We need a compact delta robot with a vacuum spindle for our small vision sorting cell, about 200 a year. Technical colleges and state training centres buy the cell by tender. They measure what we wrote in the offer at handover, and later their own technician looks after it with ordinary hand tools. He has to be able to change a motor without taking the arm off. Students will hit the stop button in mid-move, and the robot must survive that and find its own zero from wherever it stands.

It has to cover 250 x 200 mm with 50 mm of lift, carry up to 0.5 kg and reach 1 m/s. Most parts weigh under 100 g. With those I want 2,500 picks an hour, 200 mm from pick to place, with a half turn of the part on the way. Placing should repeat within 0.2 mm. It hangs over an open tray, so no grease and no loose hardware may land on the parts. Everything that moves must stay in a 500 mm cube under the deck. Keep it under 7 kg, so that one person can hold it up while bolting it on.

The deck is fixed: three M8 bolts on a 120 mm circle, 6 mm dowels on a 100 mm circle, and an 80 mm opening in the middle for all cables and air. The cell gives 24 V and vacuum through a 4 mm hose, and our nozzles go on a 5 mm round shaft. The drives and the controller sit in the cell's box. We are a milling and turning shop with a three-axis mill and an indexing angle plate, and we have no foundry or moulds, so plan for that.

# The design

**What the field asks of the linkage**

1. *Reach.* A corner of the field lies 160 mm from the axis, and up to 149 mm to the side of an arm's plane. I take 120 mm arms, 240 mm rods, shoulders 51 mm out and wrists 33 mm out. The worst side swing of a rod is then asin(149/240) = 38.4°. With 220 mm rods it would be 42.7°, and a rod meets its elbow boss at about 42° with the elbow square, and sooner as it opens or folds. Over the field the shoulders turn from about 30° toward the deck to 74° away from it, inside their range of 40° and 80°.

2. *Loads.* The platform weighs about 0.3 kg, and its share of rods and wires adds 0.1. That makes 0.5 kg in motion with a 100 g part and 0.9 kg with the full load. I allow 15 m/s² for light parts and 5 m/s² for the rest. The lever between a force on the platform and a shoulder's torque is about 0.12 m at the centre and 0.21 m at the worst corner. So the load asks a shoulder for up to 0.5 × (15 + 9.8) × 0.21 = 2.6 N m, or 0.9 × (5 + 9.8) × 0.21 = 2.8 N m.

**Shoulders that hold 0.2 mm**

3. *Gearing.* At 120 mm, 0.2 mm is 5.7 arc minutes. A small planetary gearbox with 8 arc minutes of backlash would lose 0.28 mm at the elbow. Direct drive fails too, since a 40 mm servo gives 0.32 N m. I take a size 14 strain wave reducer, 51:1 as mounted, rated 5.4 N m with an 18 N m peak. Under one arc minute of backlash is 0.035 mm at the elbow. The servo then gives 2.8/51 = 0.055 N m for the load and, by estimate, 0.07 to speed up its own rotor and the wave generator, of its rated 0.32.

4. *Bearing.* At peak torque the elbow carries 18/0.12 = 150 N across the arm. At a field corner the leaning rods add some 125 N sideways, which tilts the shoulder with 125 × 0.12 = 15 N m. So the reducer is the type with a crossed roller bearing, and the arm bolts straight to it. Open rollers would let grease out beside the arm, and the arm's pilot leaves no room for a separate lip seal, so the reducer is ordered with that bearing sealed.

5. *Motor change.* The servo sits on a round adapter. Eight M3 screws pass through adapter and reducer into the hub. Two more screws belong to the reducer alone and hold it while the servo is off. The adapter has four jacking holes.

6. *Zero.* Each arm has a bent flag in a slotted sensor. The vane fills the beam from about 15° toward the deck to past the end of travel, so a clear beam always means that home lies toward the deck. The encoder's index pulse then sets the exact zero.

**One hub, three walls beside the arms**

7. *Layout.* A 24 mm wall centred on an arm's plane would push the arm's plate aside and put its elbow on a crank. I stand each wall beside its arm's plane, from 1 to 25 mm, like a pinwheel. The arm runs close past it, and the rods pull symmetrically about the plane.

8. *One piece.* Three bolted walls would make the shoulders' positions depend on joints. The hub is 6061 aluminium from one round bar, 180 mm high on a 140 mm foot. The gaps between the walls keep it near 2.1 kg. A 66 mm cavity breaks through the core and gives the cables three windows.

**Joints that can't drop off over the tray**

9. *Elbows and wrists.* Ball sockets held by springs can pop out and drop a rod on the parts. I use a cross shaft in two 6800 bearings, with a fork and pin at each end on two flanged MF74 bearings. All of them have contact seals, since shields alone leave a gap for the grease. Bearing rings are bonded or clamped, which takes out play, and button heads lap over the large ones as a catch.

10. *Pins.* A stepped pin and a sliding bush clamp only the inner rings. The bush stands 0.35 mm proud of the fork, so the screw never squeezes the cheeks.

11. *Rods.* Carbon tube, 10 x 8 mm and 209.9 mm long, is bonded onto fork spigots. At peak torque a pair of rods carries up to about 250 N, so each tube sees 125/28.3 mm² = 4.4 MPa.

**Turning the part and feeding it air**

12. *Spindle motor.* A motor in the hub would save 0.1 kg on the platform. Its telescopic shaft would have to stretch from 130 to about 240 mm, nearly double, and it would block the bore that the cables need. I put a hollow-shaft stepper, 36.5 x 22 mm, in the platform. Vacuum passes through its 5 mm shaft from a rotary elbow.

13. *Torque.* A light part needs 0.008 to spin, 0.006 for the seal and 0.1 × 15 × 0.005 = 0.008 for a grip 5 mm off centre. That is 0.022 N m, for a half turn in 0.25 s. The full load needs 0.035 N m in 0.46 s. The motor gives 0.07.

14. *Cables and hose.* Eight keyed M12 connectors and the air union sit on a plate in the foot, behind the deck's opening. Stepper cable, sensor lead and hose run through the bore, then along one rod in a single 8 mm loom, held by clips and two ties.

**Making 200 a year**

- Hub: turned, then milled on the indexing plate. Each reducer seat is finished from its servo side.
- Arms, platform and lid: milled 6061. An arm's pilot, elbow bore and outline are cut in one clamping, so the 120 mm doesn't depend on re-clamping.
- Cross shafts (7075-T6) and forks (6061): turned, then flats, slots and eyes are milled.
- Adapters, caps, spacers, pins, bushes, coupling and ring nut: turned.
- Connector plate, flags and pointer: laser-cut sheet.
- Bought: servos, reducers, stepper, bearings, tubes, sensors, connectors and rotary elbow.

**Order of assembly**

1. Bond forks and tubes on a bar with two pins 240 mm apart.
2. Fit the wired connector plate into the hub.
3. Slide in the reducers and fit their own two screws.
4. Fit caps, arms with their elbow shafts, and home sensors. The servos would cover the arms' screws, so they come later.
5. Bolt on each servo with its adapter and wave generator.
6. Build the platform, then pin the rods to elbows and wrists.
7. Plug in, clip and tie the loom.

**Check against the brief**

- *Field 250 x 200 mm, lift 50 mm:* not shown yet. The linkage reaches it, at 38.4° of side swing against a 39° limit, but by estimate a rod passes its arm by as little as 0.9 mm at a corner. That gap has to be worked out with the parts' tolerances before release, then checked on the first robot.
- *0.5 kg:* met. The load takes about 2.8 N m of a shoulder's rated 5.4, and the spindle needs half of its torque.
- *1 m/s:* reached at the centre, but missed as a figure for the whole field. The shoulders turn at 350°/s. At the centre with the arms level, a level move at 1 m/s needs 336°/s, but a straight lift reaches only 0.73 m/s. At the worst corner a level move at 1 m/s needs about 580°/s, so speed there drops to some 0.6 m/s. Whether that is enough has to be asked of the buyer; level moves at 1 m/s everywhere would take about 4,900 rpm from the servos, or a lower ratio. Until then the offer may state it only for level moves at the centre with the arms level, and 0.6 m/s for level moves elsewhere.
- *2,500 picks an hour:* to be tested. Even at 0.6 m/s throughout, two 200 mm moves take 0.75 s and four 50 mm lifts 0.49 s. Of the 1.44 s allowed, 0.2 s is left for gripping and releasing, and how fast the vacuum builds up has to be measured.
- *Half turn on the way:* met for light parts, 0.25 s in a move of at least 0.27 s.
- *0.2 mm:* to be tested. Backlash alone accounts for up to 0.035 mm at each elbow, which can grow to 0.06 mm at the platform in a corner.
- *500 mm cube:* met under power only, about 425 mm across at the field's corners and 450 mm deep at the controller's lowest limit, which leaves 50 mm for the nozzle. With the power off nothing holds the platform at that limit, and with the arms at 80° the shaft's tip is already some 505 mm deep, so this needs the brakes too.
- *Under 7 kg:* to be tested. The estimate is 6 kg without holding brakes, so the first one has to be weighed with them.
- *Nothing falls on the parts:* to be tested. The reducers have O-rings, a cap and sealed roller bearings, and the joint bearings have contact seals. How well they keep the grease in has to be tried, and the drag of both has to be measured. Screws that bear on metal are locked on the moving pieces with threadlocker. The rest, on the clips, sensors, hub and servos, could work loose over the tray if they were plain, so they have a nylon patch.
- *Stop in mid-move:* to be tested. I estimate 5 mm of overrun against at least 10 mm of travel to the first contact.
- *Finds its own zero:* missed. An arm that starts with its flag in the beam backs out first, but with the power off the platform may have crept outside its limits, and homing is safe only from inside them. That takes brakes in the servos, whose length, weight, plugs and control have to be worked out.
- *Motor change:* met, with arm and reducer left in place. The adapter and the wave generator come off with the motor and move to the new one. The new encoder's zero must be taught again.
- *Ordinary hand tools:* not shown for the joint bearings, which are bonded in. A way to free and re-bond them by hand has to be found, or arms and platforms offered as exchange units, with their cross shafts.
- *Deck, 4 mm hose, 5 mm shaft:* met. The foot has three M8 clearance holes on a 120 mm circle, 6 mm dowel holes on a 100 mm one and all connectors within 80 mm. The union takes 4 mm hose, and the spindle is 5 mm round.
- *24 V:* met at rated current, 3 × 6 A and 2 A for the stepper on a 25 A rail. The drives allow 9 A each, which could make 29 A with the stepper, so the peak draw is still to be calculated and, if it passes 25 A, limited in the controller.
- *200 a year in our shop:* open. Nothing is cast or moulded, but the machine hours, with 2,400 forks a year, must be added up, and the laser cutting placed outside.

Trade-offs, some still open:

- There are no holding brakes, so the platform creeps down when power is off. That stays open until the servos come with spring-applied brakes, so that homing starts where the stop left the arms. They may close only once the arms stand, or they overload the reducers; their wires need more poles in the servos' plugs, and their length and weight have to be checked against the hub and the 7 kg.
- There are no hard stops. The controller must keep the platform inside its limits, because a shoulder has its full range only while the other two follow.
- The stepper has no encoder. A flag on the spindle is checked on each way back.
- Bonded joint bearings are slow to replace, which isn't settled until the technician has a way to do it.

The model that follows still lacks the brakes. I won't release it until they are settled.

design.py (build123d, millimetres) builds the pieces and their assembly, and ends with product, the parts list, where each made piece names the folder of its shop programs. Part 1 of 3:

FILE: design.py
"""Compact delta sorting robot with a vacuum spindle, standing on its mounting foot (it works hanging from it)."""

import math

from build123d import *


# ---- Linkage. A leg's x points outward; "depth" runs along a shoulder's axis, from the leg's middle plane toward its servo.
LEG_ANGLES = (0, 120, 240)
FRONT = -90  # the first leg points to -y
SHOULDER_R, SHOULDER_Z = 51, 130
ARM_LENGTH, ROD_LENGTH, ROD_SPAN, WRIST_R = 120, 240, 56, 33
ROD_LEAN = math.degrees(math.asin((SHOULDER_R + ARM_LENGTH - WRIST_R) / ROD_LENGTH))
WRIST_Z = SHOULDER_Z + ROD_LENGTH * math.cos(math.radians(ROD_LEAN))
SHOULDER_RANGE, PIN_RANGE = [-40, 80], [-39, 39]  # the corners of the field take 38.4 deg of side swing
FOLLOW_ANGLE = 37  # with the other two here, a shoulder runs clear through its whole range
RATIO = 51  # a 50:1 set with its flexspline held and its circular spline as the output
LEAD_IN = 0.3
PITCH = {2: 0.4, 2.5: 0.45, 3: 0.5, 4: 0.7, 5: 0.8}
CLEARANCE = {2: 2.4, 2.5: 2.9, 3: 3.4, 4: 4.5, 8: 9}
WASHER_D, WASHER_T = {2: 5, 3: 7}, 0.6  # ISO 10673, captive on the sensors' screws

# ---- The controller's limits, for jogs as for programs. The wrists' centre stays in the field or the column, each shoulder in its range.
# From anywhere in them it is 10 of the platform's travel at least until a rod meets a boss, a keeper or its cross shaft; a stop overruns by 5 at most.
FIELD, FIELD_Z = (200, 250), (310, 360)  # along and across the first leg; travel and pick heights, from the foot's face
COLUMN_D, COLUMN_Z = 240, (290, 430)  # on the hub's axis, for parking and for changing the nozzle
TOP_SPEED = 1000  # of the platform, mm a second
LIGHT_LOAD = dict(kg=0.1, kg_m2=4e-5, platform_m_s2=15, spindle_rad_s2=200)  # the cell's usual parts, to 50 across
FULL_LOAD = dict(kg=0.5, kg_m2=2.7e-4, platform_m_s2=5, spindle_rad_s2=60)  # all that is heavier or wider

# ---- Hub
HUB_HEIGHT, HEAD_R, NECK_Z, NECK_FILLET = 180, 94, 60, 5
WALL_NEAR, WALL_FAR = 1, 25  # depths of a wall's arm face and servo face
HEAD_BEVEL, HEAD_FILLET = 34, 15
CHIN_X, CHIN_Z, CHIN_FILLET = 9, 11, 3
CORE_FLAT, ROOT_RELIEF_R = 24, 35
FOOT_D, FOOT_T, FOOT_FLAT, FOOT_FLAT_ANGLE, FOOT_FILLET = 140, 20, 61, 30, 8
LEG_STEP, LEG_STEP_Z = 0.5, 38
CABLE_BORE, BELL_R = 25, 7
CAVITY_D, CAVITY_Z = 66, 70  # room for the cables
BOLT_R, BOLT_ANGLE, BOLT_SINK_D, BOLT_SINK = 60, -52.5, 15, 9  # M8 socket screws into the cell's deck
FOOT_DOWEL_R, FOOT_DOWEL_D = 50, 6
RECESS_D, RECESS_Z = 80, 14  # takes the connector plate
PLATE_SCREW_R, PLATE_SCREW_ANGLE, PLATE_TAP = 36, -20, 6
SEAT_D, SEAT_DEPTH, OUTPUT_BORE = 70, 6, 55  # size 14 reducer: 70 H7 seat
RIM_RECESS_D, RIM_GAP = 75, 0.5  # the adapter clears the wall, so that its screws clamp the reducer
LOOM_SCREW_AT, LOOM_TAP = (-6, 43), 7.5  # on the head's face, for the loom's clip

# ---- Strain wave reducer, size 14, hat type (catalogue sizes)
REDUCER_D, CASE_T, BRIM_T, BRIM_PILOT = 69.98, 14, 2.5, 48
OUTPUT_D, OUTPUT_DEPTH, RACE_D = 50, -1, 52
CASE_PCD, CASE_HOLES = 64, 8
OUTPUT_PCD, OUTPUT_TAP = 44, 7
OUTPUT_ANGLES = [quarter + side for quarter in (0, 90, 180, 270) for side in (-15, 15)]
OUTPUT_DOWEL_ANGLE, OUTPUT_DOWEL_L, DOWEL_L = 45, 4, 10  # this hole is ordered with the unit
FIXING_ANGLES, FIXING_SINK = (157.5, 337.5), 1  # two screws of the reducer's own hold it while its servo is off; holes ordered with the unit
CASE_DOWEL_ANGLE, CASE_DOWEL_HOLE = 202.5, 2.98  # clocks the case; the dowel is pressed into the wall
CASE_CLOCK_HOLE = 3.2  # ordered with the unit; clear of the dowel, so that the seat alone centres the case
SPLINE_D, SPLINE_WALL = 35.4, 0.4
BRIM_DEPTH = SEAT_DEPTH + CASE_T + BRIM_T
CASE_RING, OUTPUT_RING, RING_CORD, RING_GROOVE, RING_GROOVE_W = 53, 37, 1, 0.8, 1.4
RIM_DEPTH = BRIM_DEPTH - RIM_GAP
WAVE_HUB_D, WAVE_HUB_END = 16, 19

# ---- Servo, 40 mm frame: 30 h7 pilot, M4 on a 46 circle, 8 x 25 keyed shaft
SERVO_DEPTH, SERVO_SIDE, SERVO_FLANGE, SERVO_CORNER = 33, 40, 4, 3
SERVO_BODY, SERVO_SHIELD, SERVO_LENGTH = 40, 55, 81  # seams and rear face, from the flange
SERVO_PILOT, SERVO_PILOT_H, SERVO_PCD, SERVO_SHAFT, SERVO_SHAFT_L = 30, 2.5, 46, 8, 25
SERVO_SCREW_ANGLES, SERVO_GROOVE_R = (45, 225), 4
COVER_SCREW_AT, COVER_SCREW_SINK = 17, 1.6
STATOR_D, STATOR_BORE, STATOR_FROM, STATOR_TO = 35, 20, 9, 45
KEY_SIDE, KEY_LENGTH, KEY_FROM = 3, 9, 1  # the servo maker's key
POWER_PLUG_AT, ENCODER_PLUG_AT = (8, 47.5), (0, 73.5)  # across and along the servo
SOCKET_W, SOCKET_L, SOCKET_H, PLUG_EAR_T = 8, 8, 2, 1.5
POWER_PLUG = dict(width=13, length=15, height=11, nozzle=(0, 5.5), reach=15, ear=(8.7, -4), edge=0.8, gland=5.5)
ENCODER_PLUG = dict(width=20, length=13, height=6, nozzle=(-5, 4), reach=10, ear=(13, -4), edge=3)
GLAND_STEP, BOOT_COLLAR = 0.6, 3  # the power plug steps down to its cord grip, and again to its boot

# ---- Servo adapter and output cap
ADAPTER_D, ADAPTER_FACE, ADAPTER_BOSS_D, ADAPTER_SPIGOT = 73, 32, 57, 1.5
ADAPTER_SEAT, SINK_D = 26.5, 6
ADAPTER_TAP, JACK_ANGLES, JACK_SINK = 7.2, (67.5, 112.5, 247.5, 292.5), 2
FIXING_POCKET = 2.5  # over the heads of the reducer's own screws
CAP_T, CAP_BOSS_D, CAP_BOSS_H = 1.5, 16, 1.5

# ---- Upper arm
ARM_T, ROOT_R, ROOT_HOLE, ARM_SCREW_SINK = 11, 28, 30, 3.3
PILOT_RING_D, PILOT_RING_H = 54, 4  # reaches into the wall, and holds the reducer's output (50 H7/h6) over 4.4
DOWEL_SLOT_L, DOWEL_SLOT_W = 3.6, 3.03  # radial, 3 E9 wide: the dowel clocks the arm, and the pilot alone centres it
THROAT_R, THROAT_ANGLE = 80, 49  # the hollow edge, and where it leaves the root
BELLY_ANGLE, BELLY_OFFSET, BELLY_R = 17, 12, 60  # the straight edge, and its distance from the elbow
KNEE_X, WAIST_ANGLE, WAIST_R = 68, -48, 15
BOSS_HALF, BOSS_NOSE, BOSS_CORNER, BOSS_ROUND = 11, 11, 2, 10
ARM_CHAMFER = 0.5  # round the outer face and the boss, where the rods swing past
RAMP_X, RAMP_FILLET, RAMP_ROUND = 95, 6, 3
POCKET_FLOOR, POCKET_R = 8, 4
POCKETS = [[(32, 8), (37, -22), (52, 0)], [(41, -21), (71, -25), (56, -2)], [(61, -1), (85, -1), (73, -21)],
           [(75, -24), (98, -17), (87, -5)], [(86, -4), (103, 8), (103, -15)]]
PANEL_RIM, PANEL_DEPTH, PANEL_FROM, PANEL_TO, PANEL_R = 2.5, 0.6, 33, 107, 3.2

# ---- Home flag and sensors
FLAG_T, FLAG_ANGLE, FLAG_WEB, FLAG_TAP = 1.5, -62, 30, 5  # the flag's x points away from the shoulder's axis
FLAG_FOOT = [(26, 5), (25, 12), (19, 12), (20, 1), (26, -4)]
FLAG_VANE = [(33, -4), (33, -8), (41, -9), (42, 0), (41, 9), (39, 14), (33, 12), (33, 5)]  # stays in the beam as far as the arm can go toward the foot
FLAG_HOLES = [(22.8, 3.5), (21.8, 9)]
SLOT_DEPTH_AT = -5.5  # the sensor's slot and the flag's vane
SENSOR_W, SENSOR_T, SENSOR_TOP, SENSOR_SEAM, SENSOR_FOOT = 13, 6.4, 95, 69, 65  # below the seam is the lead's plug
SENSOR_SLOT, SENSOR_SLOT_L, SENSOR_EAR_Z, SENSOR_HOLES, SENSOR_EAR_T, SENSOR_TAP = 5, 9, 73, 19, 3, 6.5
BOOT_D, BOOT_L, BOOT_LEAN, BOOT_TURNS = 4.4, 7, 25, (0, 90, 90)

# ---- Elbow and wrist joints
BEARING_BORE, BEARING_D, BEARING_W, BEARING_SPLIT = 10, 19, 5, 12.9  # 6800
BOSS_BORE = 19.02  # 19 F7: the outer rings are bonded in, each good for 1300 N along the shaft against 390 at peak torque
KEEPER_R, KEEPER_ANGLES, KEEPER_TAP = 11.7, (45, 225), 6.5  # button heads that seat on the boss, and lap over the outer ring as a catch
SPACER_D, SPACER_BORE, RING_SINK = 18.96, 17, 0.1  # the outer rings stop on a bonded sleeve, so far below the faces that the widest ring clears the keepers
SPACER_HALF = BOSS_HALF - RING_SINK - BEARING_W
SHAFT_D, SHAFT_HALF, SHAFT_END_R = 9.98, 33, 2
COLLAR_D, COLLAR_HALF = 12, SPACER_HALF - 0.1  # shorter than the sleeve: the inner rings are bonded under 20 N, which takes out the play
TONGUE_T, TONGUE_FROM, TONGUE_RUNOUT = 4.4, 17, 3
EYE_BEARING_BORE, EYE_BEARING_D, EYE_BEARING_W, EYE_FLANGE_D, EYE_FLANGE_T, EYE_SPLIT = 4, 7, 2.5, 8.2, 0.6, 5.2  # MF74, two ring to ring
EYE_D, EYE_SINK_D, EYE_WEB = 7.02, 8.3, 3.6  # the outer rings are bonded in; the web is 0.2 thinner than the flanges are apart, so it never spreads them
FORK_SIDE, FORK_BAR, FORK_NOSE, FORK_NOSE_R, FORK_SHOULDER = 12, 15, 5.5, 5, 15
FORK_SLOT, SLOT_LEAD_IN = 6, 0.5  # 0.5 clear of the bearings on each side
FORK_SLOT_END = 13  # straight through at its full depth, so that a fork fits either way round and clears the cross shaft to 43 deg of side swing
SPIGOT_D, SPIGOT_L, TUBE_GAP, VENT_D = 7.85, 14, 0.05, 2.5  # bonded into the tube, which stops on the shoulder over a film of glue
PIN_HOLE, PIN_SHOULDER_D, PIN_D, PIN_EDGE = 5, 4.98, 3.99, 0.1  # the pin's shoulder and its bush bear on the inner rings only, and are bonded in the cheeks
PIN_SHOULDER_L = FORK_SIDE / 2 - EYE_BEARING_W
BUSH_PROUD = 0.35  # the bush slides until it meets the ring; at any scatter of the lengths it ends 0.12 to 0.5 proud, so the screw never draws on the fork
BUSH_L = PIN_SHOULDER_L + BUSH_PROUD
PIN_L, PIN_HEAD_D, PIN_HEAD_H, PIN_TAP, PIN_KEY = 11.8, 6.5, 1.7, 6, 2.5
PIN_HEAD_TOP, PIN_KEY_DEPTH, HEAD_RIM, HEAD_DOME = 3.4, 1.5, 0.25, 0.6
TUBE_D, TUBE_BORE, SLEEVE_D, SLEEVE_L = 10, 8, 10.6, 14
TUBE_FROM = FORK_SHOULDER + TUBE_GAP

# ---- Platform; its z = 0 is the plane of the wrist shafts
PLATFORM_R, PLATFORM_BOTTOM, PLATFORM_FILLET, PLATFORM_HOLE = 23, -14.5, 3.2, 16
LUG_END, STUB_END = 43.5, 27
PLATFORM_CHAMFER = 0.4  # round the tool face, and on the lid along their seam
LID_T, LID_SCREW_R, LID_TAP = 3, 22, 6.5
STEPPER_D, STEPPER_L, STEPPER_PILOT, STEPPER_PILOT_H, STEPPER_HOLES = 36.5, 22, 16, 1.5, 20  # round pancake motor, M2.5 on a square
STEPPER_PLAY = 0.5
WIRE_AT, GUARD_D, GUARD_H, GUARD_PROUD, WIRE_WAY = -18, 6, 8, 0.5, 6.4  # the motor's lead guard lies in a notch that is open to the lid's edge
SPINDLE_D, SPINDLE_BORE, SPINDLE_TIP, SPINDLE_TAIL = 5, 3, 19.5, -31
COUPLING_D, COUPLING_TOP, COUPLING_SHOULDER, COUPLING_WAIST, COUPLING_END = 11, -20, -25.5, -32, -36.5
COUPLING_THREAD, COUPLING_PITCH, COUPLING_RELIEF, COUPLING_NECK, COUPLING_FLATS = 8, 0.75, 1.3, 7, 10
PORT_D, PORT_TAP, PORT_DRILL = 5, 4.4, 4.2  # M5 port; the spindle's end stops on the edge of its tap drill
SET_SCREW_Z, SET_SCREW_ANGLE = -27.7, -30
GLAND_D, GLAND_W = SPINDLE_D + 2 * RING_GROOVE, 1.3  # O-ring round the spindle's end, beyond the set screw
POINTER_T, POINTER_R, POINTER_W = 0.5, 11, 3
INDEX_AT, INDEX_EARS, INDEX_EAR_T, INDEX_H = -17.5, 13, 2, 13.5  # the spindle's home sensor
INDEX_PLUG_AT, INDEX_W = (-17, -9.5), 6
LEAD_PLUG, LEAD_PLUG_T, LEAD_PLUG_W, LEAD_PLUG_H, LEAD_PINS = Pos(0, -20.5, -46), 4.5, 9.8, 7, (-3, -1, 1, 3)
LEAD_SOCKET_DROP, PLUG_GRIP = 3, 0.04  # the loom's socket; it and the sensors' sockets hold their plugs by friction
FITTING_TURN, FITTING_AXIS, FITTING_REACH = 6, -17, 19

# ---- Connector plate in the foot
PLATE_D, PLATE_T, SOCKET_R = 79.5, 2, 25
SOCKET_ANGLES = [45 * k for k in range(8)]
POWER_SOCKETS, ENCODER_SOCKETS, HOME_LEADS_SOCKET, LOOM_SOCKET = (5, 3, 0), (1, 4, 7), 2, 6  # places on the ring
SOCKET_THREAD, SOCKET_HOLE, SOCKET_BACK, SOCKET_NUT = 12, 12.2, 7, 14  # M12 x 1, also on the air union
UNION_BACK = 14

# ---- Loom to the platform: stepper cable, index lead and vacuum hose in one sleeve, from a clip on the hub to two ties on a rod
LEAD_D, HOSE_D, LOOM_D, LOOM_OVERRUN = 3, 4, 8, 5  # the sleeve ends so far beyond the clip and the last tie
LOOM_LAY = dict(index=(-1.7, 1.55), stepper=(-1.7, -1.55), hose=(1.6, 0))  # across the sleeve
TIE_PLACES, TIE_W, TIE_T = (90, 150), 2.5, 0.8  # from the elbow's pin
LOOM_OFFSET = (TUBE_D + LOOM_D) / 2
LOOM_CLIP = dict(bore=7.8, twin=0, reach=9, width=8, foot=1.5, size=3)
TWIN_CLIP = dict(bore=2.9, twin=LEAD_D, reach=7, width=5, foot=1.5, size=2)  # grips both leads on the lid
STEPPER_CLIP = dict(bore=2.9, twin=0, reach=5.5, width=5, foot=1.5, size=2)
CLIP_WALL, CLIP_AT, CLIP_TURN, TWIN_CLIP_AT = 0.8, (-16.5, -12.5), -53, (4, 12.5)

# ---- Marker sleeves on the four sensor leads: where each begins, and the way its lead runs
MARKER_D, MARKER_BORE, MARKER_L = 4.6, 3, 12
MARKERS = [((16, -53, 53), (12, -5, 1)), ((37, 28, 54), (-8, -3, -10)), ((-42, 18, 53), (8, -5, -10)), ((30, 33, 189), (2, -12, -2))]


def polar(radius, angle):
    return radius * math.cos(math.radians(angle)), radius * math.sin(math.radians(angle))


def shoulder_angles(x, y, z):
    """What brings the wrists' centre to that place; x is along the first leg."""
    angles = []
    for leg in LEG_ANGLES:
        out, side, up = Vector(x, y, z).rotate(Axis.Z, -leg) + Vector(WRIST_R - SHOULDER_R, 0, -SHOULDER_Z)
        reach = math.hypot(out, up)
        angles.append(math.degrees(math.atan2(up, out) - math.acos((reach ** 2 + side ** 2 + ARM_LENGTH ** 2 - ROD_LENGTH ** 2) / (2 * ARM_LENGTH * reach))))
    return angles


def turned(*outline):
    """The half section of a round piece, from (radius, z) corners."""
    with BuildSketch(Plane.XZ) as section:
        Polygon(*outline, align=None)
    return section.sketch


def rounded(corners, radii):
    """A flat outline with a radius (or 0) at each corner."""
    with BuildSketch() as outline:
        Polygon(*corners, align=None)
        for corner, radius in zip(corners, radii):
            if radius:
                fillet(outline.vertices().sort_by_distance((*corner, 0))[0], radius)
    return outline.sketch


def bore(diameter, depth, sink=0):
    """A blind hole down from z = 0, with a drill's point and a countersunk mouth."""
    radius, point = diameter / 2, diameter / 2 * math.tan(math.radians(20))
    mouth = [(radius + sink, 0), (radius, -sink)] if sink else [(radius, 0)]
    with BuildPart() as hole:
        revolve(turned((0, 0), *mouth, (radius, -depth), (0, -depth - point)), Axis.Z)
    return hole.part


def tapped(size, depth):
    """A blind thread down from z = 0, over a tap drill that goes two pitches further."""
    with BuildPart() as hole:
        add(bore(size - PITCH[size], depth + 2 * PITCH[size]))
        Cylinder(size / 2, depth, align=(Align.CENTER, Align.CENTER, Align.MAX))
    return hole.part


def ring(inner, outer, bottom, top):
    with BuildPart() as part:
        revolve(turned((inner / 2, bottom), (outer / 2, bottom), (outer / 2, top), (inner / 2, top)), Axis.Z)
    return part.part


FLIP = Rot(180, 0, 0)
SHOULDER = Pos(SHOULDER_R, 0, SHOULDER_Z) * Rot(90, 0, 0)  # x outward, y up, z the depth
CASE_SPOTS = [polar(CASE_PCD / 2, 360 / CASE_HOLES * k) for k in range(CASE_HOLES)]
FIXING_SPOTS = [polar(CASE_PCD / 2, angle) for angle in FIXING_ANGLES]
CASE_DOWEL = polar(CASE_PCD / 2, CASE_DOWEL_ANGLE)
OUTPUT_SPOTS = [polar(OUTPUT_PCD / 2, angle) for angle in OUTPUT_ANGLES]
OUTPUT_DOWEL = polar(OUTPUT_PCD / 2, OUTPUT_DOWEL_ANGLE)
SERVO_SPOTS = [polar(SERVO_PCD / 2, angle) for angle in SERVO_SCREW_ANGLES]
JACK_SPOTS = [polar(CASE_PCD / 2, angle) for angle in JACK_ANGLES]
KEEPER_SPOTS = [polar(KEEPER_R, angle) for angle in KEEPER_ANGLES]
SENSOR_SPOTS = [(side * SENSOR_HOLES / 2, SENSOR_EAR_Z - SHOULDER_Z) for side in (-1, 1)]
BOLT_SPOTS = [polar(BOLT_R, leg + BOLT_ANGLE) for leg in LEG_ANGLES]
FOOT_DOWEL_SPOTS = [polar(FOOT_DOWEL_R, leg + FOOT_FLAT_ANGLE) for leg in LEG_ANGLES]
PLATE_SPOTS = [polar(PLATE_SCREW_R, leg + PLATE_SCREW_ANGLE) for leg in LEG_ANGLES]
LID_SPOTS = [polar(LID_SCREW_R, leg) for leg in LEG_ANGLES]
STEPPER_SPOTS = [(x * STEPPER_HOLES / 2, y * STEPPER_HOLES / 2) for x in (-1, 1) for y in (-1, 1)]
INDEX_SPOTS = [(INDEX_AT, side * INDEX_EARS / 2) for side in (-1, 1)]
COVER_SCREW_SPOTS = [(-COVER_SCREW_AT, COVER_SCREW_AT), (COVER_SCREW_AT, -COVER_SCREW_AT)]
FLAG_SCREWS = [tuple(Vector(x, y).rotate(Axis.Z, FLAG_ANGLE))[:2] for x, y in FLAG_HOLES]
LID_BOTTOM = PLATFORM_BOTTOM - LID_T


# ---------------------------------------------------------------- Hub

def wall_outline():
    """A wall seen along its shoulder's axis: x from the hub's axis, y from the floor."""
    corners = [(0, 0), (FOOT_D / 2 + NECK_FILLET, 0), (FOOT_D / 2 + NECK_FILLET, NECK_Z), (HEAD_R - CHIN_X, NECK_Z), (HEAD_R, NECK_Z + CHIN_Z),
               (HEAD_R, HUB_HEIGHT - HEAD_BEVEL), (HEAD_R - HEAD_BEVEL, HUB_HEIGHT), (0, HUB_HEIGHT)]
    return rounded(corners, [0, 0, 0, CHIN_FILLET, CHIN_FILLET, HEAD_FILLET, HEAD_FILLET, 0])


def make_hub():
    sin60, cos60 = math.sin(math.radians(60)), math.cos(math.radians(60))
    flat_end = (WALL_FAR - CORE_FLAT * sin60) / cos60  # where the flat meets the next wall's servo face
    with BuildPart() as hub:
        with BuildSketch():
            Circle(FOOT_D / 2)
        extrude(amount=FOOT_T)
        for leg in LEG_ANGLES:
            turn = Rot(0, 0, leg)
            extrude(turn * Plane.XZ.offset(WALL_NEAR).location * wall_outline(), WALL_FAR - WALL_NEAR, dir=(turn * Plane.XZ.location).z_axis.direction)
            with BuildSketch(Plane(turn)):  # the core between this wall and the next
                Polygon((0, 0), (0, -WALL_NEAR - 1), (CORE_FLAT, -WALL_NEAR - 1), (CORE_FLAT, flat_end), (WALL_FAR * sin60, WALL_FAR * cos60), (0, WALL_FAR), align=None)
            extrude(amount=HUB_HEIGHT)
            with BuildSketch(Plane(turn * Plane.YZ.location)):  # step and fillet at the foot of the arm face
                face = LEG_STEP - WALL_NEAR
                Polygon((-WALL_NEAR, FOOT_T), (face + FOOT_FILLET, FOOT_T), (face + FOOT_FILLET, FOOT_T + FOOT_FILLET), (face, FOOT_T + FOOT_FILLET), (face, LEG_STEP_Z), (-WALL_NEAR, LEG_STEP_Z), align=None)
                with Locations((face + FOOT_FILLET, FOOT_T + FOOT_FILLET)):
                    Circle(FOOT_FILLET, mode=Mode.SUBTRACT)
            extrude(amount=FOOT_D / 2)
        neck = rounded([(FOOT_D / 2, 0), (HEAD_R + 10, 0), (HEAD_R + 10, NECK_Z), (FOOT_D / 2, NECK_Z)], [0, 0, 0, NECK_FILLET])
        revolve(Plane.XZ * neck, Axis.Z, mode=Mode.SUBTRACT)
        hollow = rounded([(0, 0), (RECESS_D / 2, 0), (RECESS_D / 2, RECESS_Z), (CAVITY_D / 2, RECESS_Z), (CAVITY_D / 2, CAVITY_Z), (CABLE_BORE / 2, CAVITY_Z),
                          (CABLE_BORE / 2, HUB_HEIGHT), (CABLE_BORE, HUB_HEIGHT), (CABLE_BORE, HUB_HEIGHT + 1), (0, HUB_HEIGHT + 1)], [0, 0, 0, 0, 0, 0, BELL_R, 0, 0, 0])
        revolve(Plane.XZ * hollow, Axis.Z, mode=Mode.SUBTRACT)
        with BuildSketch():
            with PolarLocations(FOOT_FLAT, len(LEG_ANGLES), FOOT_FLAT_ANGLE):
                Rectangle(FOOT_D / 4, FOOT_D, align=(Align.MIN, Align.CENTER))
        extrude(amount=FOOT_T + FOOT_FILLET + 1, mode=Mode.SUBTRACT)
        for leg in LEG_ANGLES:
            shoulder = Rot(0, 0, leg) * SHOULDER
            with Locations(shoulder):
                add(ring(0, 2 * ROOT_RELIEF_R, WALL_NEAR - 2 * ROOT_RELIEF_R, WALL_NEAR), mode=Mode.SUBTRACT)
        for leg in LEG_ANGLES:
            shoulder = Rot(0, 0, leg) * SHOULDER
            seat = turned((0, 0), (OUTPUT_BORE / 2, 0), (OUTPUT_BORE / 2, SEAT_DEPTH), (SEAT_D / 2, SEAT_DEPTH), (SEAT_D / 2, RIM_DEPTH - LEAD_IN),
                          (SEAT_D / 2 + LEAD_IN, RIM_DEPTH), (RIM_RECESS_D / 2, RIM_DEPTH), (RIM_RECESS_D / 2, WALL_FAR), (0, WALL_FAR))
            revolve(shoulder * seat, shoulder.z_axis, mode=Mode.SUBTRACT)
            with Locations([shoulder * Pos(x, y, WALL_NEAR) for x, y in CASE_SPOTS + FIXING_SPOTS]):
                Cylinder(3 / 2, SEAT_DEPTH - WALL_NEAR, align=(Align.CENTER, Align.CENTER, Align.MIN), mode=Mode.SUBTRACT)
            with Locations(shoulder * Pos(*CASE_DOWEL, WALL_NEAR)):
                Cylinder(CASE_DOWEL_HOLE / 2, SEAT_DEPTH - WALL_NEAR, align=(Align.CENTER, Align.CENTER, Align.MIN), mode=Mode.SUBTRACT)
            with Locations([shoulder * Pos(x, y, WALL_NEAR) * FLIP for x, y in SENSOR_SPOTS]):
                add(tapped(3, SENSOR_TAP), mode=Mode.SUBTRACT)
        with Locations([(x, y, FOOT_T) for x, y in BOLT_SPOTS]):
            CounterBoreHole(CLEARANCE[8] / 2, BOLT_SINK_D / 2, BOLT_SINK, FOOT_T)
        with Locations([(x, y, FOOT_T) for x, y in FOOT_DOWEL_SPOTS]):
            Cylinder(FOOT_DOWEL_D / 2, FOOT_T, align=(Align.CENTER, Align.CENTER, Align.MAX), mode=Mode.SUBTRACT)
        with Locations([Pos(x, y, RECESS_Z) * FLIP for x, y in PLATE_SPOTS]):
            add(tapped(3, PLATE_TAP), mode=Mode.SUBTRACT)
        with Locations((*LOOM_SCREW_AT, HUB_HEIGHT)):
            add(tapped(3, LOOM_TAP), mode=Mode.SUBTRACT)
    return hub.part


def make_connector_plate():
    with BuildPart() as plate:
        with BuildSketch():
            Circle(PLATE_D / 2)
            Circle(SOCKET_HOLE / 2, mode=Mode.SUBTRACT)  # the air union
            with Locations([polar(SOCKET_R, angle) for angle in SOCKET_ANGLES]):
                Circle(SOCKET_HOLE / 2, mode=Mode.SUBTRACT)  # M12 panel plugs
            with Locations(PLATE_SPOTS):
                Circle(CLEARANCE[3] / 2, mode=Mode.SUBTRACT)
        extrude(amount=PLATE_T)
    return plate.part


def make_panel_plug():
    """A keyed circular plug: its flange lies on z = 0, its thread passes down through the plate."""
    length, radius = RECESS_Z - 1, SOCKET_THREAD / 2
    with BuildPart() as plug:
        revolve(turned((0, -4), (radius - 1.8, -4), (radius - 1.8, -length), (radius - LEAD_IN, -length), (radius, LEAD_IN - length), (radius, 0),
                       (radius + 1.5, 0), (radius + 1.5, 2), (radius - 1, 2), (radius - 1, SOCKET_BACK), (0, SOCKET_BACK)), Axis.Z)
        with BuildSketch(Plane.XY.offset(-4)):
            with PolarLocations(radius / 2.5, 4, 45):
                Circle(0.5)
            with Locations((radius - 2, 0)):
                Rectangle(1.2, 1.4)
        extrude(amount=-6)
    return plug.part


def make_air_union():
    """A bulkhead union with a push-in socket for the hose at each end; its hexagon lies on z = 0."""
    length, radius, hose = RECESS_Z - 1, SOCKET_THREAD / 2, HOSE_D / 2
    with BuildPart() as union:
        with BuildSketch():
            RegularPolygon(SOCKET_NUT / 2, 6, major_radius=False)
        extrude(amount=4)
        revolve(turned((0, -length), (radius - LEAD_IN, -length), (radius, LEAD_IN - length), (radius, 0), (radius - 1, 0), (radius - 1, UNION_BACK), (0, UNION_BACK)), Axis.Z)
        revolve(turned((0, -length), (hose + LEAD_IN, -length), (hose, LEAD_IN - length), (hose, -1), (1.5, -1), (1.5, 2), (hose, 2), (hose, UNION_BACK - LEAD_IN),
                       (hose + LEAD_IN, UNION_BACK), (0, UNION_BACK)), Axis.Z, mode=Mode.SUBTRACT)
    return union.part


def make_panel_nut():
    with BuildPart() as nut:
        with BuildSketch():
            RegularPolygon(SOCKET_NUT / 2, 6, major_radius=False)
            Circle(SOCKET_THREAD / 2, mode=Mode.SUBTRACT)
        extrude(amount=-3)
    return nut.part


# ---------------------------------------------------------------- Shoulder; z is the depth

def make_reducer_case():
    """The outer ring of the crossed roller bearing."""
    top = SEAT_DEPTH + CASE_T
    with BuildPart() as case:
        revolve(turned((RACE_D / 2, SEAT_DEPTH), (REDUCER_D / 2 - LEAD_IN, SEAT_DEPTH), (REDUCER_D / 2, SEAT_DEPTH + LEAD_IN), (REDUCER_D / 2, top), (RACE_D / 2, top),
                       (RACE_D / 2, top - 2), (RACE_D / 2 + 3.5, top - 5.5), (RACE_D / 2, top - 9)), Axis.Z)
        with Locations(CASE_SPOTS + FIXING_SPOTS):
            Cylinder(3.5 / 2, 2 * top, mode=Mode.SUBTRACT)
        with Locations(Pos(*CASE_DOWEL, SEAT_DEPTH) * FLIP):
            add(bore(CASE_CLOCK_HOLE, WALL_NEAR + DOWEL_L - SEAT_DEPTH + 1, LEAD_IN), mode=Mode.SUBTRACT)
    return case.part


def make_flexspline():
    bottom, radius = SEAT_DEPTH + CASE_T, SPLINE_D / 2
    groove = (CASE_RING + RING_CORD) / 2
    with BuildPart() as spline:
        revolve(turned((radius - SPLINE_WALL, 0), (radius, 0), (radius, bottom), (REDUCER_D / 2, bottom), (REDUCER_D / 2, BRIM_DEPTH), (BRIM_PILOT / 2, BRIM_DEPTH),
                       (BRIM_PILOT / 2, bottom + SPLINE_WALL), (radius - SPLINE_WALL, bottom + SPLINE_WALL)), Axis.Z)
        add(ring(2 * groove - RING_GROOVE_W, 2 * groove + RING_GROOVE_W, BRIM_DEPTH - RING_GROOVE, BRIM_DEPTH), mode=Mode.SUBTRACT)
        with Locations(CASE_SPOTS + FIXING_SPOTS):
            Cylinder(3.5 / 2, 2 * BRIM_DEPTH, mode=Mode.SUBTRACT)
        with BuildSketch(Plane.XY.offset(BRIM_DEPTH)):
            with PolarLocations(CASE_PCD / 2 + SINK_D / 2, len(FIXING_ANGLES), FIXING_ANGLES[0]):
                SlotCenterToCenter(SINK_D, SINK_D)
        extrude(amount=-FIXING_SINK, mode=Mode.SUBTRACT)
    return spline.part


def make_circular_spline():
    """The output: circular spline and inner ring, with the crossed rollers."""
    top, race, teeth = SEAT_DEPTH + CASE_T, RACE_D / 2 - 0.04, SPLINE_D / 2 + 0.05
    groove = OUTPUT_RING + RING_CORD
    with BuildPart() as spline:
        revolve(turned((teeth, OUTPUT_DEPTH), (OUTPUT_D / 2 - LEAD_IN, OUTPUT_DEPTH), (OUTPUT_D / 2 - 0.01, OUTPUT_DEPTH + LEAD_IN), (OUTPUT_D / 2 - 0.01, SEAT_DEPTH + 0.5), (race, SEAT_DEPTH + 0.5),
                       (race, top - 9), (race + 3.5, top - 5.5), (race, top - 2), (race, top - 1), (teeth + 1.5, top - 1), (teeth + 1.5, SEAT_DEPTH), (teeth, SEAT_DEPTH)), Axis.Z)
        add(ring(groove - RING_GROOVE_W, groove + RING_GROOVE_W, OUTPUT_DEPTH, OUTPUT_DEPTH + RING_GROOVE), mode=Mode.SUBTRACT)
        with Locations([Pos(x, y, OUTPUT_DEPTH) * FLIP for x, y in OUTPUT_SPOTS]):
            add(tapped(3, OUTPUT_TAP), mode=Mode.SUBTRACT)
        with Locations(Pos(*OUTPUT_DOWEL, OUTPUT_DEPTH) * FLIP):
            add(bore(3, OUTPUT_DOWEL_L), mode=Mode.SUBTRACT)
    return spline.part


def make_wave_generator():
    shaft_end, rim = SERVO_DEPTH - SERVO_SHAFT_L, SPLINE_D / 2 - SPLINE_WALL - 0.05
    with BuildPart() as cam:
        revolve(turned((3.5, 0), (rim - 0.5, 0), (rim, 0.5), (rim, SEAT_DEPTH), (12, SEAT_DEPTH), (12, 10), (WAVE_HUB_D / 2, 10), (WAVE_HUB_D / 2, WAVE_HUB_END), (SERVO_SHAFT / 2 + LEAD_IN, WAVE_HUB_END),
                       (SERVO_SHAFT / 2, WAVE_HUB_END - LEAD_IN), (SERVO_SHAFT / 2, shaft_end), (CLEARANCE[3] / 2, shaft_end), (CLEARANCE[3] / 2, shaft_end - 2), (3.5, shaft_end - 2)), Axis.Z)
        with BuildSketch(Plane.XY.offset(shaft_end)):
            Rectangle(5.4, KEY_SIDE, align=(Align.MIN, Align.CENTER))
        extrude(amount=WAVE_HUB_END, mode=Mode.SUBTRACT)
    return cam.part


def adapter_outline():
    pilot, spigot, rim, tip = SERVO_PILOT / 2, BRIM_PILOT / 2 - 0.01, ADAPTER_D / 2, BRIM_DEPTH - ADAPTER_SPIGOT
    gland, floor = pilot + RING_GROOVE_W, SERVO_DEPTH - RING_GROOVE  # takes the O-ring round the servo's pilot
    return [(pilot, tip), (spigot - LEAD_IN, tip), (spigot, tip + LEAD_IN), (spigot, BRIM_DEPTH), (rim - LEAD_IN, BRIM_DEPTH), (rim, BRIM_DEPTH + LEAD_IN), (rim, ADAPTER_FACE - LEAD_IN),
            (rim - LEAD_IN, ADAPTER_FACE), (ADAPTER_BOSS_D / 2, ADAPTER_FACE), (ADAPTER_BOSS_D / 2, SERVO_DEPTH),
            (gland, SERVO_DEPTH), (gland, floor), (pilot + LEAD_IN, floor), (pilot, floor - LEAD_IN)]


def make_servo_adapter():
    with BuildPart() as adapter:
        revolve(turned(*adapter_outline()), Axis.Z)
        with Locations([(x, y, ADAPTER_FACE) for x, y in CASE_SPOTS]):
            CounterBoreHole(CLEARANCE[3] / 2, SINK_D / 2, ADAPTER_FACE - ADAPTER_SEAT)
        with Locations([(x, y, ADAPTER_FACE) for x, y in JACK_SPOTS]):
            CounterBoreHole(4 / 2, SINK_D / 2, JACK_SINK)
        with Locations([(x, y, BRIM_DEPTH) for x, y in FIXING_SPOTS]):
            Cylinder(SINK_D / 2, FIXING_POCKET, align=(Align.CENTER, Align.CENTER, Align.MIN), mode=Mode.SUBTRACT)
        with Locations([(x, y, SERVO_DEPTH) for x, y in SERVO_SPOTS]):
            add(tapped(4, ADAPTER_TAP), mode=Mode.SUBTRACT)
    return adapter.part


def cap_outline():
    rim, boss = OUTPUT_D / 2 - 0.05, CAP_BOSS_D / 2
    return [(0, 0), (rim, 0), (rim, CAP_T - LEAD_IN), (rim - LEAD_IN, CAP_T), (boss, CAP_T), (boss, CAP_T + CAP_BOSS_H - 0.5), (boss - 0.5, CAP_T + CAP_BOSS_H), (0, CAP_T + CAP_BOSS_H)]


CAP_SPOTS = [(x, -y) for x, y in [*OUTPUT_SPOTS, OUTPUT_DOWEL]]


def make_output_cap():
    """Keeps the grease in the reducer."""
    with BuildPart() as cap:
        revolve(turned(*cap_outline()), Axis.Z)
        with Locations(CAP_SPOTS):
            Hole(CLEARANCE[3] / 2)
    return cap.part


def servo_outline(grooved=True):
    with BuildSketch() as outline:
        RectangleRounded(SERVO_SIDE, SERVO_SIDE, SERVO_CORNER)
        if grooved:
            for x, y in SERVO_SPOTS:
                with Locations((x * 1.3, y * 1.3)):
                    RectangleRounded(0.6 * abs(x) + 2 * SERVO_GROOVE_R - 0.5, 0.6 * abs(y) + 2 * SERVO_GROOVE_R - 0.5, SERVO_GROOVE_R, mode=Mode.SUBTRACT)
    return outline.sketch


def make_servo_case():
    """Flange and body; z = 0 is the mounting face."""
    with BuildPart() as case:
        extrude(servo_outline(False), SERVO_FLANGE)
        extrude(Pos(0, 0, SERVO_FLANGE) * servo_outline(), SERVO_BODY - SERVO_FLANGE)
        chamfer(case.faces().sort_by(Axis.Z)[-1].edges(), 0.2)
        add(ring(0, SERVO_PILOT - 0.02, -SERVO_PILOT_H, 0))
        revolve(turned((0, -SERVO_PILOT_H), (4.2, -SERVO_PILOT_H), (4.2, 0), (8, 0), (8, 1), (9.5, 1), (9.5, 7), (STATOR_D / 2 - 2, 7), (STATOR_D / 2 - 2, STATOR_FROM),
                       (STATOR_D / 2, STATOR_FROM), (STATOR_D / 2, SERVO_BODY), (0, SERVO_BODY)), Axis.Z, mode=Mode.SUBTRACT)
        with Locations(SERVO_SPOTS):
            Cylinder(CLEARANCE[4] / 2, 2 * SERVO_FLANGE, mode=Mode.SUBTRACT)
    return case.part


def plug_place(at):
    """On the servo's side toward the foot: x across, y back along the servo, z out of the side."""
    return Pos(at[0], -SERVO_SIDE / 2, at[1]) * Rot(90, 0, 0)


POWER_EAR = plug_place(POWER_PLUG_AT) * Pos(*POWER_PLUG["ear"])
ENCODER_EAR = plug_place(ENCODER_PLUG_AT) * Pos(*ENCODER_PLUG["ear"])
SHIELD_SCREWS = [Rot(0, 0, turn) * Pos(SERVO_SIDE / 2 - 1, -8.5, SERVO_SHIELD - 2.3) * Rot(0, 90, 0) for turn in (0, 180)]


def make_servo_shield():
    with BuildPart() as shield:
        extrude(Pos(0, 0, SERVO_BODY) * servo_outline(), SERVO_SHIELD - SERVO_BODY)
        chamfer(shield.faces().sort_by(Axis.Z)[-1].edges(), 0.2)
        revolve(turned((0, SERVO_BODY), (STATOR_D / 2, SERVO_BODY), (STATOR_D / 2, STATOR_TO), (STATOR_D / 2 - 2, STATOR_TO), (STATOR_D / 2 - 2, 48), (6.5, 48), (6.5, 53),
                       (5.5, 53), (5.5, SERVO_SHIELD), (0, SERVO_SHIELD)), Axis.Z, mode=Mode.SUBTRACT)
        with Locations(plug_place(POWER_PLUG_AT)):
            Box(SOCKET_W, SOCKET_L, SOCKET_H, align=(Align.CENTER, Align.CENTER, Align.MIN))
        with Locations(SHIELD_SCREWS):
            Cylinder(2, 2, align=(Align.CENTER, Align.CENTER, Align.MIN), mode=Mode.SUBTRACT)
            add(tapped(2, 5), mode=Mode.SUBTRACT)
        with Locations(POWER_EAR):
            add(tapped(2, 4.2), mode=Mode.SUBTRACT)
    return shield.part


def make_encoder_cover():
    with BuildPart() as cover:
        extrude(Pos(0, 0, SERVO_SHIELD) * servo_outline(), SERVO_LENGTH - SERVO_SHIELD)
        chamfer(cover.faces().sort_by(Axis.Z)[-1].edges(), 0.5)
        add(ring(0, 30, SERVO_LENGTH - 0.4, SERVO_LENGTH), mode=Mode.SUBTRACT)
        add(ring(0, 36, SERVO_SHIELD, SERVO_LENGTH - 2.5), mode=Mode.SUBTRACT)
        with Locations(plug_place(ENCODER_PLUG_AT)):
            Box(SOCKET_W, SOCKET_L, SOCKET_H, align=(Align.CENTER, Align.CENTER, Align.MIN))
        with Locations([(x, y, SERVO_LENGTH - COVER_SCREW_SINK) for x, y in COVER_SCREW_SPOTS]):
            Cylinder(3.4, COVER_SCREW_SINK, align=(Align.CENTER, Align.CENTER, Align.MIN), mode=Mode.SUBTRACT)
            add(tapped(2.5, 7), mode=Mode.SUBTRACT)
        with Locations(ENCODER_EAR):
            add(tapped(2, 4.2), mode=Mode.SUBTRACT)
    return cover.part


def make_servo_stator():
    with BuildPart() as stator:
        add(ring(STATOR_BORE, STATOR_D, STATOR_FROM, STATOR_TO))
        with BuildSketch(Plane.XY.offset(STATOR_FROM)):
            with PolarLocations(STATOR_BORE / 2, 12):
                Rectangle(8, 1.2)
        extrude(amount=STATOR_TO - STATOR_FROM, mode=Mode.SUBTRACT)
    return stator.part


def make_servo_rotor():
    """Shaft, magnets and the encoder's disc."""
    shaft, magnet = SERVO_SHAFT / 2 - 0.005, STATOR_BORE / 2 - 0.4
    with BuildPart() as rotor:
        revolve(turned((0, -SERVO_SHAFT_L), (shaft - LEAD_IN, -SERVO_SHAFT_L), (shaft, LEAD_IN - SERVO_SHAFT_L), (shaft, 7), (5, 7), (5, STATOR_FROM + 4), (magnet, STATOR_FROM + 4), (magnet, STATOR_TO - 4),
                       (4, STATOR_TO - 4), (4, 48), (3, 48), (3, 62), (13, 62), (13, 63), (3, 63), (3, 66), (0, 66)), Axis.Z)
        with Locations(Pos(0, 0, -SERVO_SHAFT_L) * FLIP):
            add(tapped(3, 7), mode=Mode.SUBTRACT)
        with Locations(KEY_PLACE):
            add(make_key(), mode=Mode.SUBTRACT)
    return rotor.part


KEY_PLACE = Pos(SERVO_SHAFT / 2 - 1.8, 0, KEY_FROM + KEY_LENGTH / 2 - SERVO_SHAFT_L) * Rot(0, 90, 0)


def make_key():
    with BuildPart() as key:
        with BuildSketch():
            SlotOverall(KEY_LENGTH, KEY_SIDE)
        extrude(amount=KEY_SIDE)
    return key.part


def make_encoder():
    """The 2,500-line reader and its board, on three posts."""
    with BuildPart() as encoder:
        add(ring(0, 34, 68, 69.6))
        with BuildSketch(Plane.XY.offset(SERVO_SHIELD)):
            with PolarLocations(15.3, 3, 30):
                Circle(1.5)
        extrude(amount=68 - SERVO_SHIELD)
        with Locations((0, -10, 66), (0, 0, 70.6)):
            Box(8, 6, 4)
    return encoder.part


def make_servo_plug(width, length, height, nozzle, reach, ear, edge, gland=0):
    """An angled, keyed plug, screwed down on a servo's socket; its cable leaves toward the flange."""
    with BuildPart() as plug:
        with BuildSketch():
            RectangleRounded(width, length, edge + 0.5)
        extrude(amount=height)
        fillet(plug.faces().sort_by(Axis.Z)[-1].edges(), edge)
        if gland:
            with BuildSketch(Plane.XZ.offset(length / 2)):
                Rectangle(width, height, align=(Align.CENTER, Align.MIN))
                Rectangle(width - 2 * GLAND_STEP, height - GLAND_STEP, align=(Align.CENTER, Align.MIN), mode=Mode.SUBTRACT)
            extrude(amount=-gland, mode=Mode.SUBTRACT)
            with BuildSketch(Plane.XZ.offset(length / 2)):
                with Locations(nozzle):
                    Circle(3.7 + GLAND_STEP)
            extrude(amount=BOOT_COLLAR)
        with BuildSketch():
            with Locations((ear[0] - 2, ear[1])):
                SlotCenterToCenter(4, 4.4)
            with Locations(ear):
                Circle(CLEARANCE[2] / 2, mode=Mode.SUBTRACT)
        extrude(amount=PLUG_EAR_T)
        Box(SOCKET_W + 0.1, SOCKET_L + 0.1, SOCKET_H + 0.1, align=(Align.CENTER, Align.CENTER, Align.MIN), mode=Mode.SUBTRACT)
        with BuildSketch(Plane.XZ.offset(length / 2 - 2)):
            with Locations(nozzle):
                Circle(3.7)
        extrude(amount=reach + 2)
    return plug.part


# ---------------------------------------------------------------- Upper arm

def arm_outline():
    belly = math.radians(BELLY_ANGLE)
    edge = lambda x: (x - ARM_LENGTH) * math.tan(belly) - BELLY_OFFSET / math.cos(belly)
    nose, waist = ARM_LENGTH + BOSS_NOSE, polar(ROOT_R, WAIST_ANGLE)
    with BuildSketch() as outline:
        add(rounded([waist, (KNEE_X, edge(KNEE_X)), (nose, edge(nose)), (nose, BOSS_HALF), (ARM_LENGTH / 2, BOSS_HALF), polar(ROOT_R, THROAT_ANGLE)], [0, BELLY_R, BOSS_ROUND, BOSS_CORNER, 0, 0]))
        Circle(ROOT_R)
        with Locations(polar(ROOT_R + THROAT_R, THROAT_ANGLE)):
            Circle(THROAT_R, mode=Mode.SUBTRACT)
        fillet(outline.vertices().sort_by_distance((*waist, 0))[0], WAIST_R)
    return outline.sketch


def ramp_outline():
    """What is cut from the wall's side of the arm, seen from above: x along the arm, y the depth."""
    far = RAMP_X + BOSS_HALF
    return rounded([(-ROOT_R - 1, 0), (RAMP_X, 0), (far, BOSS_HALF), (far + 5, BOSS_HALF), (far + 5, BOSS_HALF + 1), (-ROOT_R - 1, BOSS_HALF + 1)], [0, RAMP_FILLET, RAMP_ROUND, 0, 0, 0])


def pocket_outlines():
    return [rounded(corners, [POCKET_R] * 3) for corners in POCKETS]


def panel_outline():
    with BuildSketch() as panel:
        add(arm_outline())
        offset(amount=-PANEL_RIM, kind=Kind.INTERSECTION)
        with Locations((PANEL_FROM, 0)):
            Rectangle(PANEL_TO - PANEL_FROM, 4 * ROOT_R, align=(Align.MIN, Align.CENTER), mode=Mode.INTERSECT)
        fillet([v for v in panel.vertices() if min(abs(v.X - PANEL_FROM), abs(v.X - PANEL_TO)) < 0.01], PANEL_R)
    return panel.sketch


def bearing_seat():
    """The bore of an elbow or wrist, along z, with the tapped holes of its four keeper screws."""
    radius = BOSS_BORE / 2
    with BuildPart() as seat:
        revolve(turned((0, -BOSS_HALF), (radius + LEAD_IN, -BOSS_HALF), (radius, LEAD_IN - BOSS_HALF), (radius, BOSS_HALF - LEAD_IN),
                       (radius + LEAD_IN, BOSS_HALF), (0, BOSS_HALF)), Axis.Z)
        with Locations(KEEPERS):
            add(tapped(3, KEEPER_TAP))
    return seat.part


KEEPERS = [Pos(x, y, side * BOSS_HALF) * Rot(90 - 90 * side, 0, 0) for side in (1, -1) for x, y in KEEPER_SPOTS]
PILOT_DEPTH = OUTPUT_DEPTH - CAP_T
ARM_DOWEL_L = DOWEL_L - OUTPUT_DOWEL_L - CAP_T
DOWEL_SLOT_DEPTH = ARM_DOWEL_L + 1

def make_upper_arm():
    with BuildPart() as arm:
        extrude(Pos(0, 0, -ARM_T) * arm_outline(), ARM_T + BOSS_HALF, dir=(0, 0, 1))
        chamfer(arm.faces().filter_by(Plane.XY).edges(), ARM_CHAMFER)
        extrude(Plane.XZ * ramp_outline(), 2 * ROOT_R, both=True, mode=Mode.SUBTRACT)
        for pocket in pocket_outlines():
            extrude(Pos(0, 0, -POCKET_FLOOR) * pocket, POCKET_FLOOR + BOSS_HALF, dir=(0, 0, 1), mode=Mode.SUBTRACT)
        extrude(Pos(0, 0, -ARM_T) * panel_outline(), PANEL_DEPTH, dir=(0, 0, 1), mode=Mode.SUBTRACT)
        revolve(turned((0, 0), (PILOT_RING_D / 2, 0), (PILOT_RING_D / 2, PILOT_RING_H - LEAD_IN), (PILOT_RING_D / 2 - LEAD_IN, PILOT_RING_H), (0, PILOT_RING_H)), Axis.Z)
        revolve(turned((0, -ARM_T), (ROOT_HOLE / 2, -ARM_T), (ROOT_HOLE / 2, PILOT_DEPTH), (OUTPUT_D / 2, PILOT_DEPTH), (OUTPUT_D / 2, PILOT_RING_H - LEAD_IN),
                       (OUTPUT_D / 2 + LEAD_IN, PILOT_RING_H), (0, PILOT_RING_H)), Axis.Z, mode=Mode.SUBTRACT)
        with Locations([Pos(x, y, -ARM_T) * FLIP for x, y in OUTPUT_SPOTS]):
            CounterBoreHole(CLEARANCE[3] / 2, SINK_D / 2, ARM_SCREW_SINK, ARM_T + PILOT_DEPTH)
        with BuildSketch(Plane.XY.offset(PILOT_DEPTH)):
            with Locations(OUTPUT_DOWEL):
                SlotOverall(DOWEL_SLOT_L, DOWEL_SLOT_W, rotation=OUTPUT_DOWEL_ANGLE)
        extrude(amount=-DOWEL_SLOT_DEPTH, mode=Mode.SUBTRACT)
        with Locations([Pos(x, y, -ARM_T) * FLIP for x, y in FLAG_SCREWS]):
            add(tapped(2, FLAG_TAP), mode=Mode.SUBTRACT)
        with Locations((ARM_LENGTH, 0)):
            add(bearing_seat(), mode=Mode.SUBTRACT)
    return arm.part


def make_home_flag():
    """A foot on the arm's face, a web past its edge, and a vane in the sensor's slot."""
    back, vane, web, far = -ARM_T - FLAG_T, SLOT_DEPTH_AT - FLAG_T / 2, FLAG_WEB + FLAG_T, 2 * ROOT_R
    section = rounded([(0, -ARM_T), (0, back), (web, back), (web, vane), (far, vane), (far, vane + FLAG_T), (FLAG_WEB, vane + FLAG_T), (FLAG_WEB, -ARM_T)],
                      [0, 0, 2 * FLAG_T, FLAG_T, 0, 0, 2 * FLAG_T, FLAG_T])
    with BuildPart() as flag:
        extrude(Plane.XZ * section, ROOT_R, both=True)
        with BuildSketch():
            Polygon(*FLAG_FOOT, *FLAG_VANE, align=None)
        extrude(amount=2 * ARM_T, both=True, mode=Mode.INTERSECT)
        with Locations([(x, y, -ARM_T) for x, y in FLAG_HOLES]):
            Hole(CLEARANCE[2] / 2)
    return flag.part


def plug_tongue(width, thickness, grip=0):
    """The keyed end of a sensor's plug, which stands on z = 0; its socket is thinner by the grip."""
    with BuildPart() as tongue:
        with BuildSketch():
            Rectangle(width, thickness - grip)
            with Locations((width / 4, thickness / 2)):
                Rectangle(1, 1)
        extrude(amount=3)
    return tongue.part


def make_sensor_plug(width, thickness, length, tongue):
    """z = 0 lies on the sensor; the lead leaves toward -z."""
    with BuildPart() as plug:
        Box(width, thickness, length, align=(Align.CENTER, Align.CENTER, Align.MAX))
        add(plug_tongue(*tongue))
    return plug.part


HOME_PLUG = dict(width=SENSOR_W, thickness=SENSOR_T, length=SENSOR_SEAM - SENSOR_FOOT, tongue=(9, 3))
HOME_SOCKET = Plane((0, SENSOR_SEAM - SHOULDER_Z, SLOT_DEPTH_AT), x_dir=(0, 0, 1), z_dir=(0, 1, 0)).location
INDEX_PLUG = dict(width=6, thickness=4, length=3, tongue=(4, 2))
INDEX_SOCKET = Pos(INDEX_PLUG_AT[0], INDEX_W / 2, INDEX_PLUG_AT[1]) * Rot(90, 0, 0)


def make_home_sensor():
    """A slotted photo sensor with a socket in its foot, in the shoulder's frame."""
    top, foot = SENSOR_TOP - SHOULDER_Z, SENSOR_SEAM - SHOULDER_Z
    with BuildPart() as sensor:
        with BuildSketch(Plane.XY.offset(WALL_NEAR)):
            with Locations((0, foot)):
                Rectangle(SENSOR_T, top - foot, align=(Align.CENTER, Align.MIN))
        extrude(amount=-SENSOR_W)
        with BuildSketch(Plane.XY.offset(WALL_NEAR)):
            with Locations((0, SENSOR_EAR_Z - SHOULDER_Z)):
                SlotCenterToCenter(SENSOR_HOLES, SENSOR_T)
            with Locations(SENSOR_SPOTS):
                Circle(CLEARANCE[3] / 2, mode=Mode.SUBTRACT)
        extrude(amount=-SENSOR_EAR_T)
        with Locations((0, top, SLOT_DEPTH_AT)):
            Box(SENSOR_T, 2 * SENSOR_SLOT_L, SENSOR_SLOT, mode=Mode.SUBTRACT)
        with Locations((SENSOR_T / 2, foot + 6, SLOT_DEPTH_AT)):  # the lamp
            Sphere(1.2)
        with Locations(HOME_SOCKET):
            add(plug_tongue(*HOME_PLUG["tongue"], PLUG_GRIP), mode=Mode.SUBTRACT)
    return sensor.part


# ---------------------------------------------------------------- Forearms

def make_cross_shaft():
    """Along z; its eyes are along x."""
    collar, radius = COLLAR_HALF, SHAFT_D / 2
    with BuildPart() as shaft:
        half = [(0, SHAFT_HALF), (radius, SHAFT_HALF), (radius, collar), (COLLAR_D / 2, collar)]
        section = rounded([*half, *[(r, -z) for r, z in reversed(half)]], [0, SHAFT_END_R, 0, 0, 0, 0, SHAFT_END_R, 0])
        revolve(Plane.XZ * section, Axis.Z)
        with BuildSketch(Plane.XZ):
            with GridLocations(TONGUE_T + 10, 2 * (TONGUE_FROM - TONGUE_RUNOUT) + 30, 2, 2):
                RectangleRounded(10, 30, TONGUE_RUNOUT)
        extrude(amount=SHAFT_D, both=True, mode=Mode.SUBTRACT)
        with Locations([Pos(side * TONGUE_T / 2, 0, end * ROD_SPAN / 2) * Rot(0, side * 90, 0) for side in (1, -1) for end in (1, -1)]):
            add(eye_half(), mode=Mode.SUBTRACT)
    return shaft.part


def eye_half():
    """Spot face, lead-in and bore, from the tongue's face down to its middle."""
    floor, radius = (EYE_WEB - TONGUE_T) / 2, EYE_D / 2
    with BuildPart() as eye:
        revolve(turned((0, 0), (EYE_SINK_D / 2, 0), (EYE_SINK_D / 2, floor), (radius + LEAD_IN, floor), (radius, floor - LEAD_IN), (radius, -TONGUE_T / 2), (0, -TONGUE_T / 2)), Axis.Z)
    return eye.part


def make_bearing_spacer():
    """The shoulder of both outer rings in a boss, whose seats are bored through in one pass."""
    inner, outer = SPACER_BORE / 2, SPACER_D / 2
    with BuildPart() as spacer:
        revolve(turned((inner, -SPACER_HALF), (outer - LEAD_IN, -SPACER_HALF), (outer, LEAD_IN - SPACER_HALF), (outer, SPACER_HALF - LEAD_IN),
                       (outer - LEAD_IN, SPACER_HALF), (inner, SPACER_HALF)), Axis.Z)
    return spacer.part


def make_eye_bearing_outer():
    """The flanged ring with its sunk seals, whose lips are drawn just clear of the inner ring; z = 0 is the middle of the eye."""
    split, shield, outside, flange = EYE_SPLIT / 2 + 0.03, EYE_BEARING_D / 2 - 0.4, EYE_BEARING_D / 2, EYE_BEARING_W - EYE_FLANGE_T
    with BuildPart() as outer:
        revolve(turned((split, 0.15), (shield, 0.15), (shield, 0), (outside, 0), (outside, flange), (EYE_FLANGE_D / 2, flange), (EYE_FLANGE_D / 2, EYE_BEARING_W),
                       (shield, EYE_BEARING_W), (shield, EYE_BEARING_W - 0.15), (split, EYE_BEARING_W - 0.15)), Axis.Z)
    return outer.part


def make_eye_bearing_inner():
    return ring(EYE_BEARING_BORE, EYE_SPLIT, 0, EYE_BEARING_W)


def fork_outline():
    tip, spigot = FORK_SHOULDER + SPIGOT_L, SPIGOT_D / 2
    return [(0, -FORK_NOSE), (FORK_BAR / 2, -FORK_NOSE), (FORK_BAR / 2, FORK_SHOULDER - 0.5), (FORK_BAR / 2 - 0.5, FORK_SHOULDER), (spigot, FORK_SHOULDER), (spigot, tip - 0.5), (spigot - 0.5, tip), (0, tip)]


def make_fork():
    """Along z from its pin, which is along x; it is symmetric both ways."""
    half = FORK_SIDE / 2
    with BuildPart() as fork:
        revolve(turned(*fork_outline()), Axis.Z)
        side = rounded([(-half, -FORK_NOSE), (half, -FORK_NOSE), (half, 30), (-half, 30)], [FORK_NOSE_R, FORK_NOSE_R, 0, 0])
        extrude(Plane.YZ * side, half, both=True, mode=Mode.INTERSECT)
        with BuildSketch(Plane.XZ):
            SlotOverall(2 * FORK_SLOT_END, FORK_SLOT, rotation=90)
        extrude(amount=FORK_SIDE, both=True, mode=Mode.SUBTRACT)
        with BuildSketch(Plane.XZ):  # a vee across the nose leads into the slot
            with Locations((0, -FORK_NOSE)):
                RegularPolygon(FORK_SLOT / 2 + SLOT_LEAD_IN, 4)
        extrude(amount=FORK_SIDE, both=True, mode=Mode.SUBTRACT)
        with Locations([Rot(0, side * 90, 0) * Pos(0, 0, half) for side in (1, -1)]):
            CounterSinkHole(PIN_HOLE / 2, PIN_HOLE / 2 + LEAD_IN, half, 90)
        Cylinder(VENT_D / 2, FORK_SHOULDER + SPIGOT_L, align=(Align.CENTER, Align.CENTER, Align.MIN), mode=Mode.SUBTRACT)  # lets the tube's air out as it is bonded
    return fork.part


def button_head(diameter, height, top):
    """A domed head on z = 0, with a flat of diameter top on it."""
    with BuildSketch(Plane.XZ) as section:
        with BuildLine():
            Polyline((top / 2, height), (0, height), (0, 0), (diameter / 2, 0), (diameter / 2, HEAD_RIM))
            RadiusArc((diameter / 2, HEAD_RIM), (top / 2, height), -HEAD_DOME * diameter)
        make_face()
    return section.sketch


def pin_outline():
    shoulder, journal = PIN_SHOULDER_D / 2, PIN_D / 2
    return [(journal - 0.2, -PIN_L), (journal, 0.5 - PIN_L), (journal, -PIN_SHOULDER_L), (shoulder - PIN_EDGE, -PIN_SHOULDER_L), (shoulder, PIN_EDGE - PIN_SHOULDER_L), (shoulder, 0)]
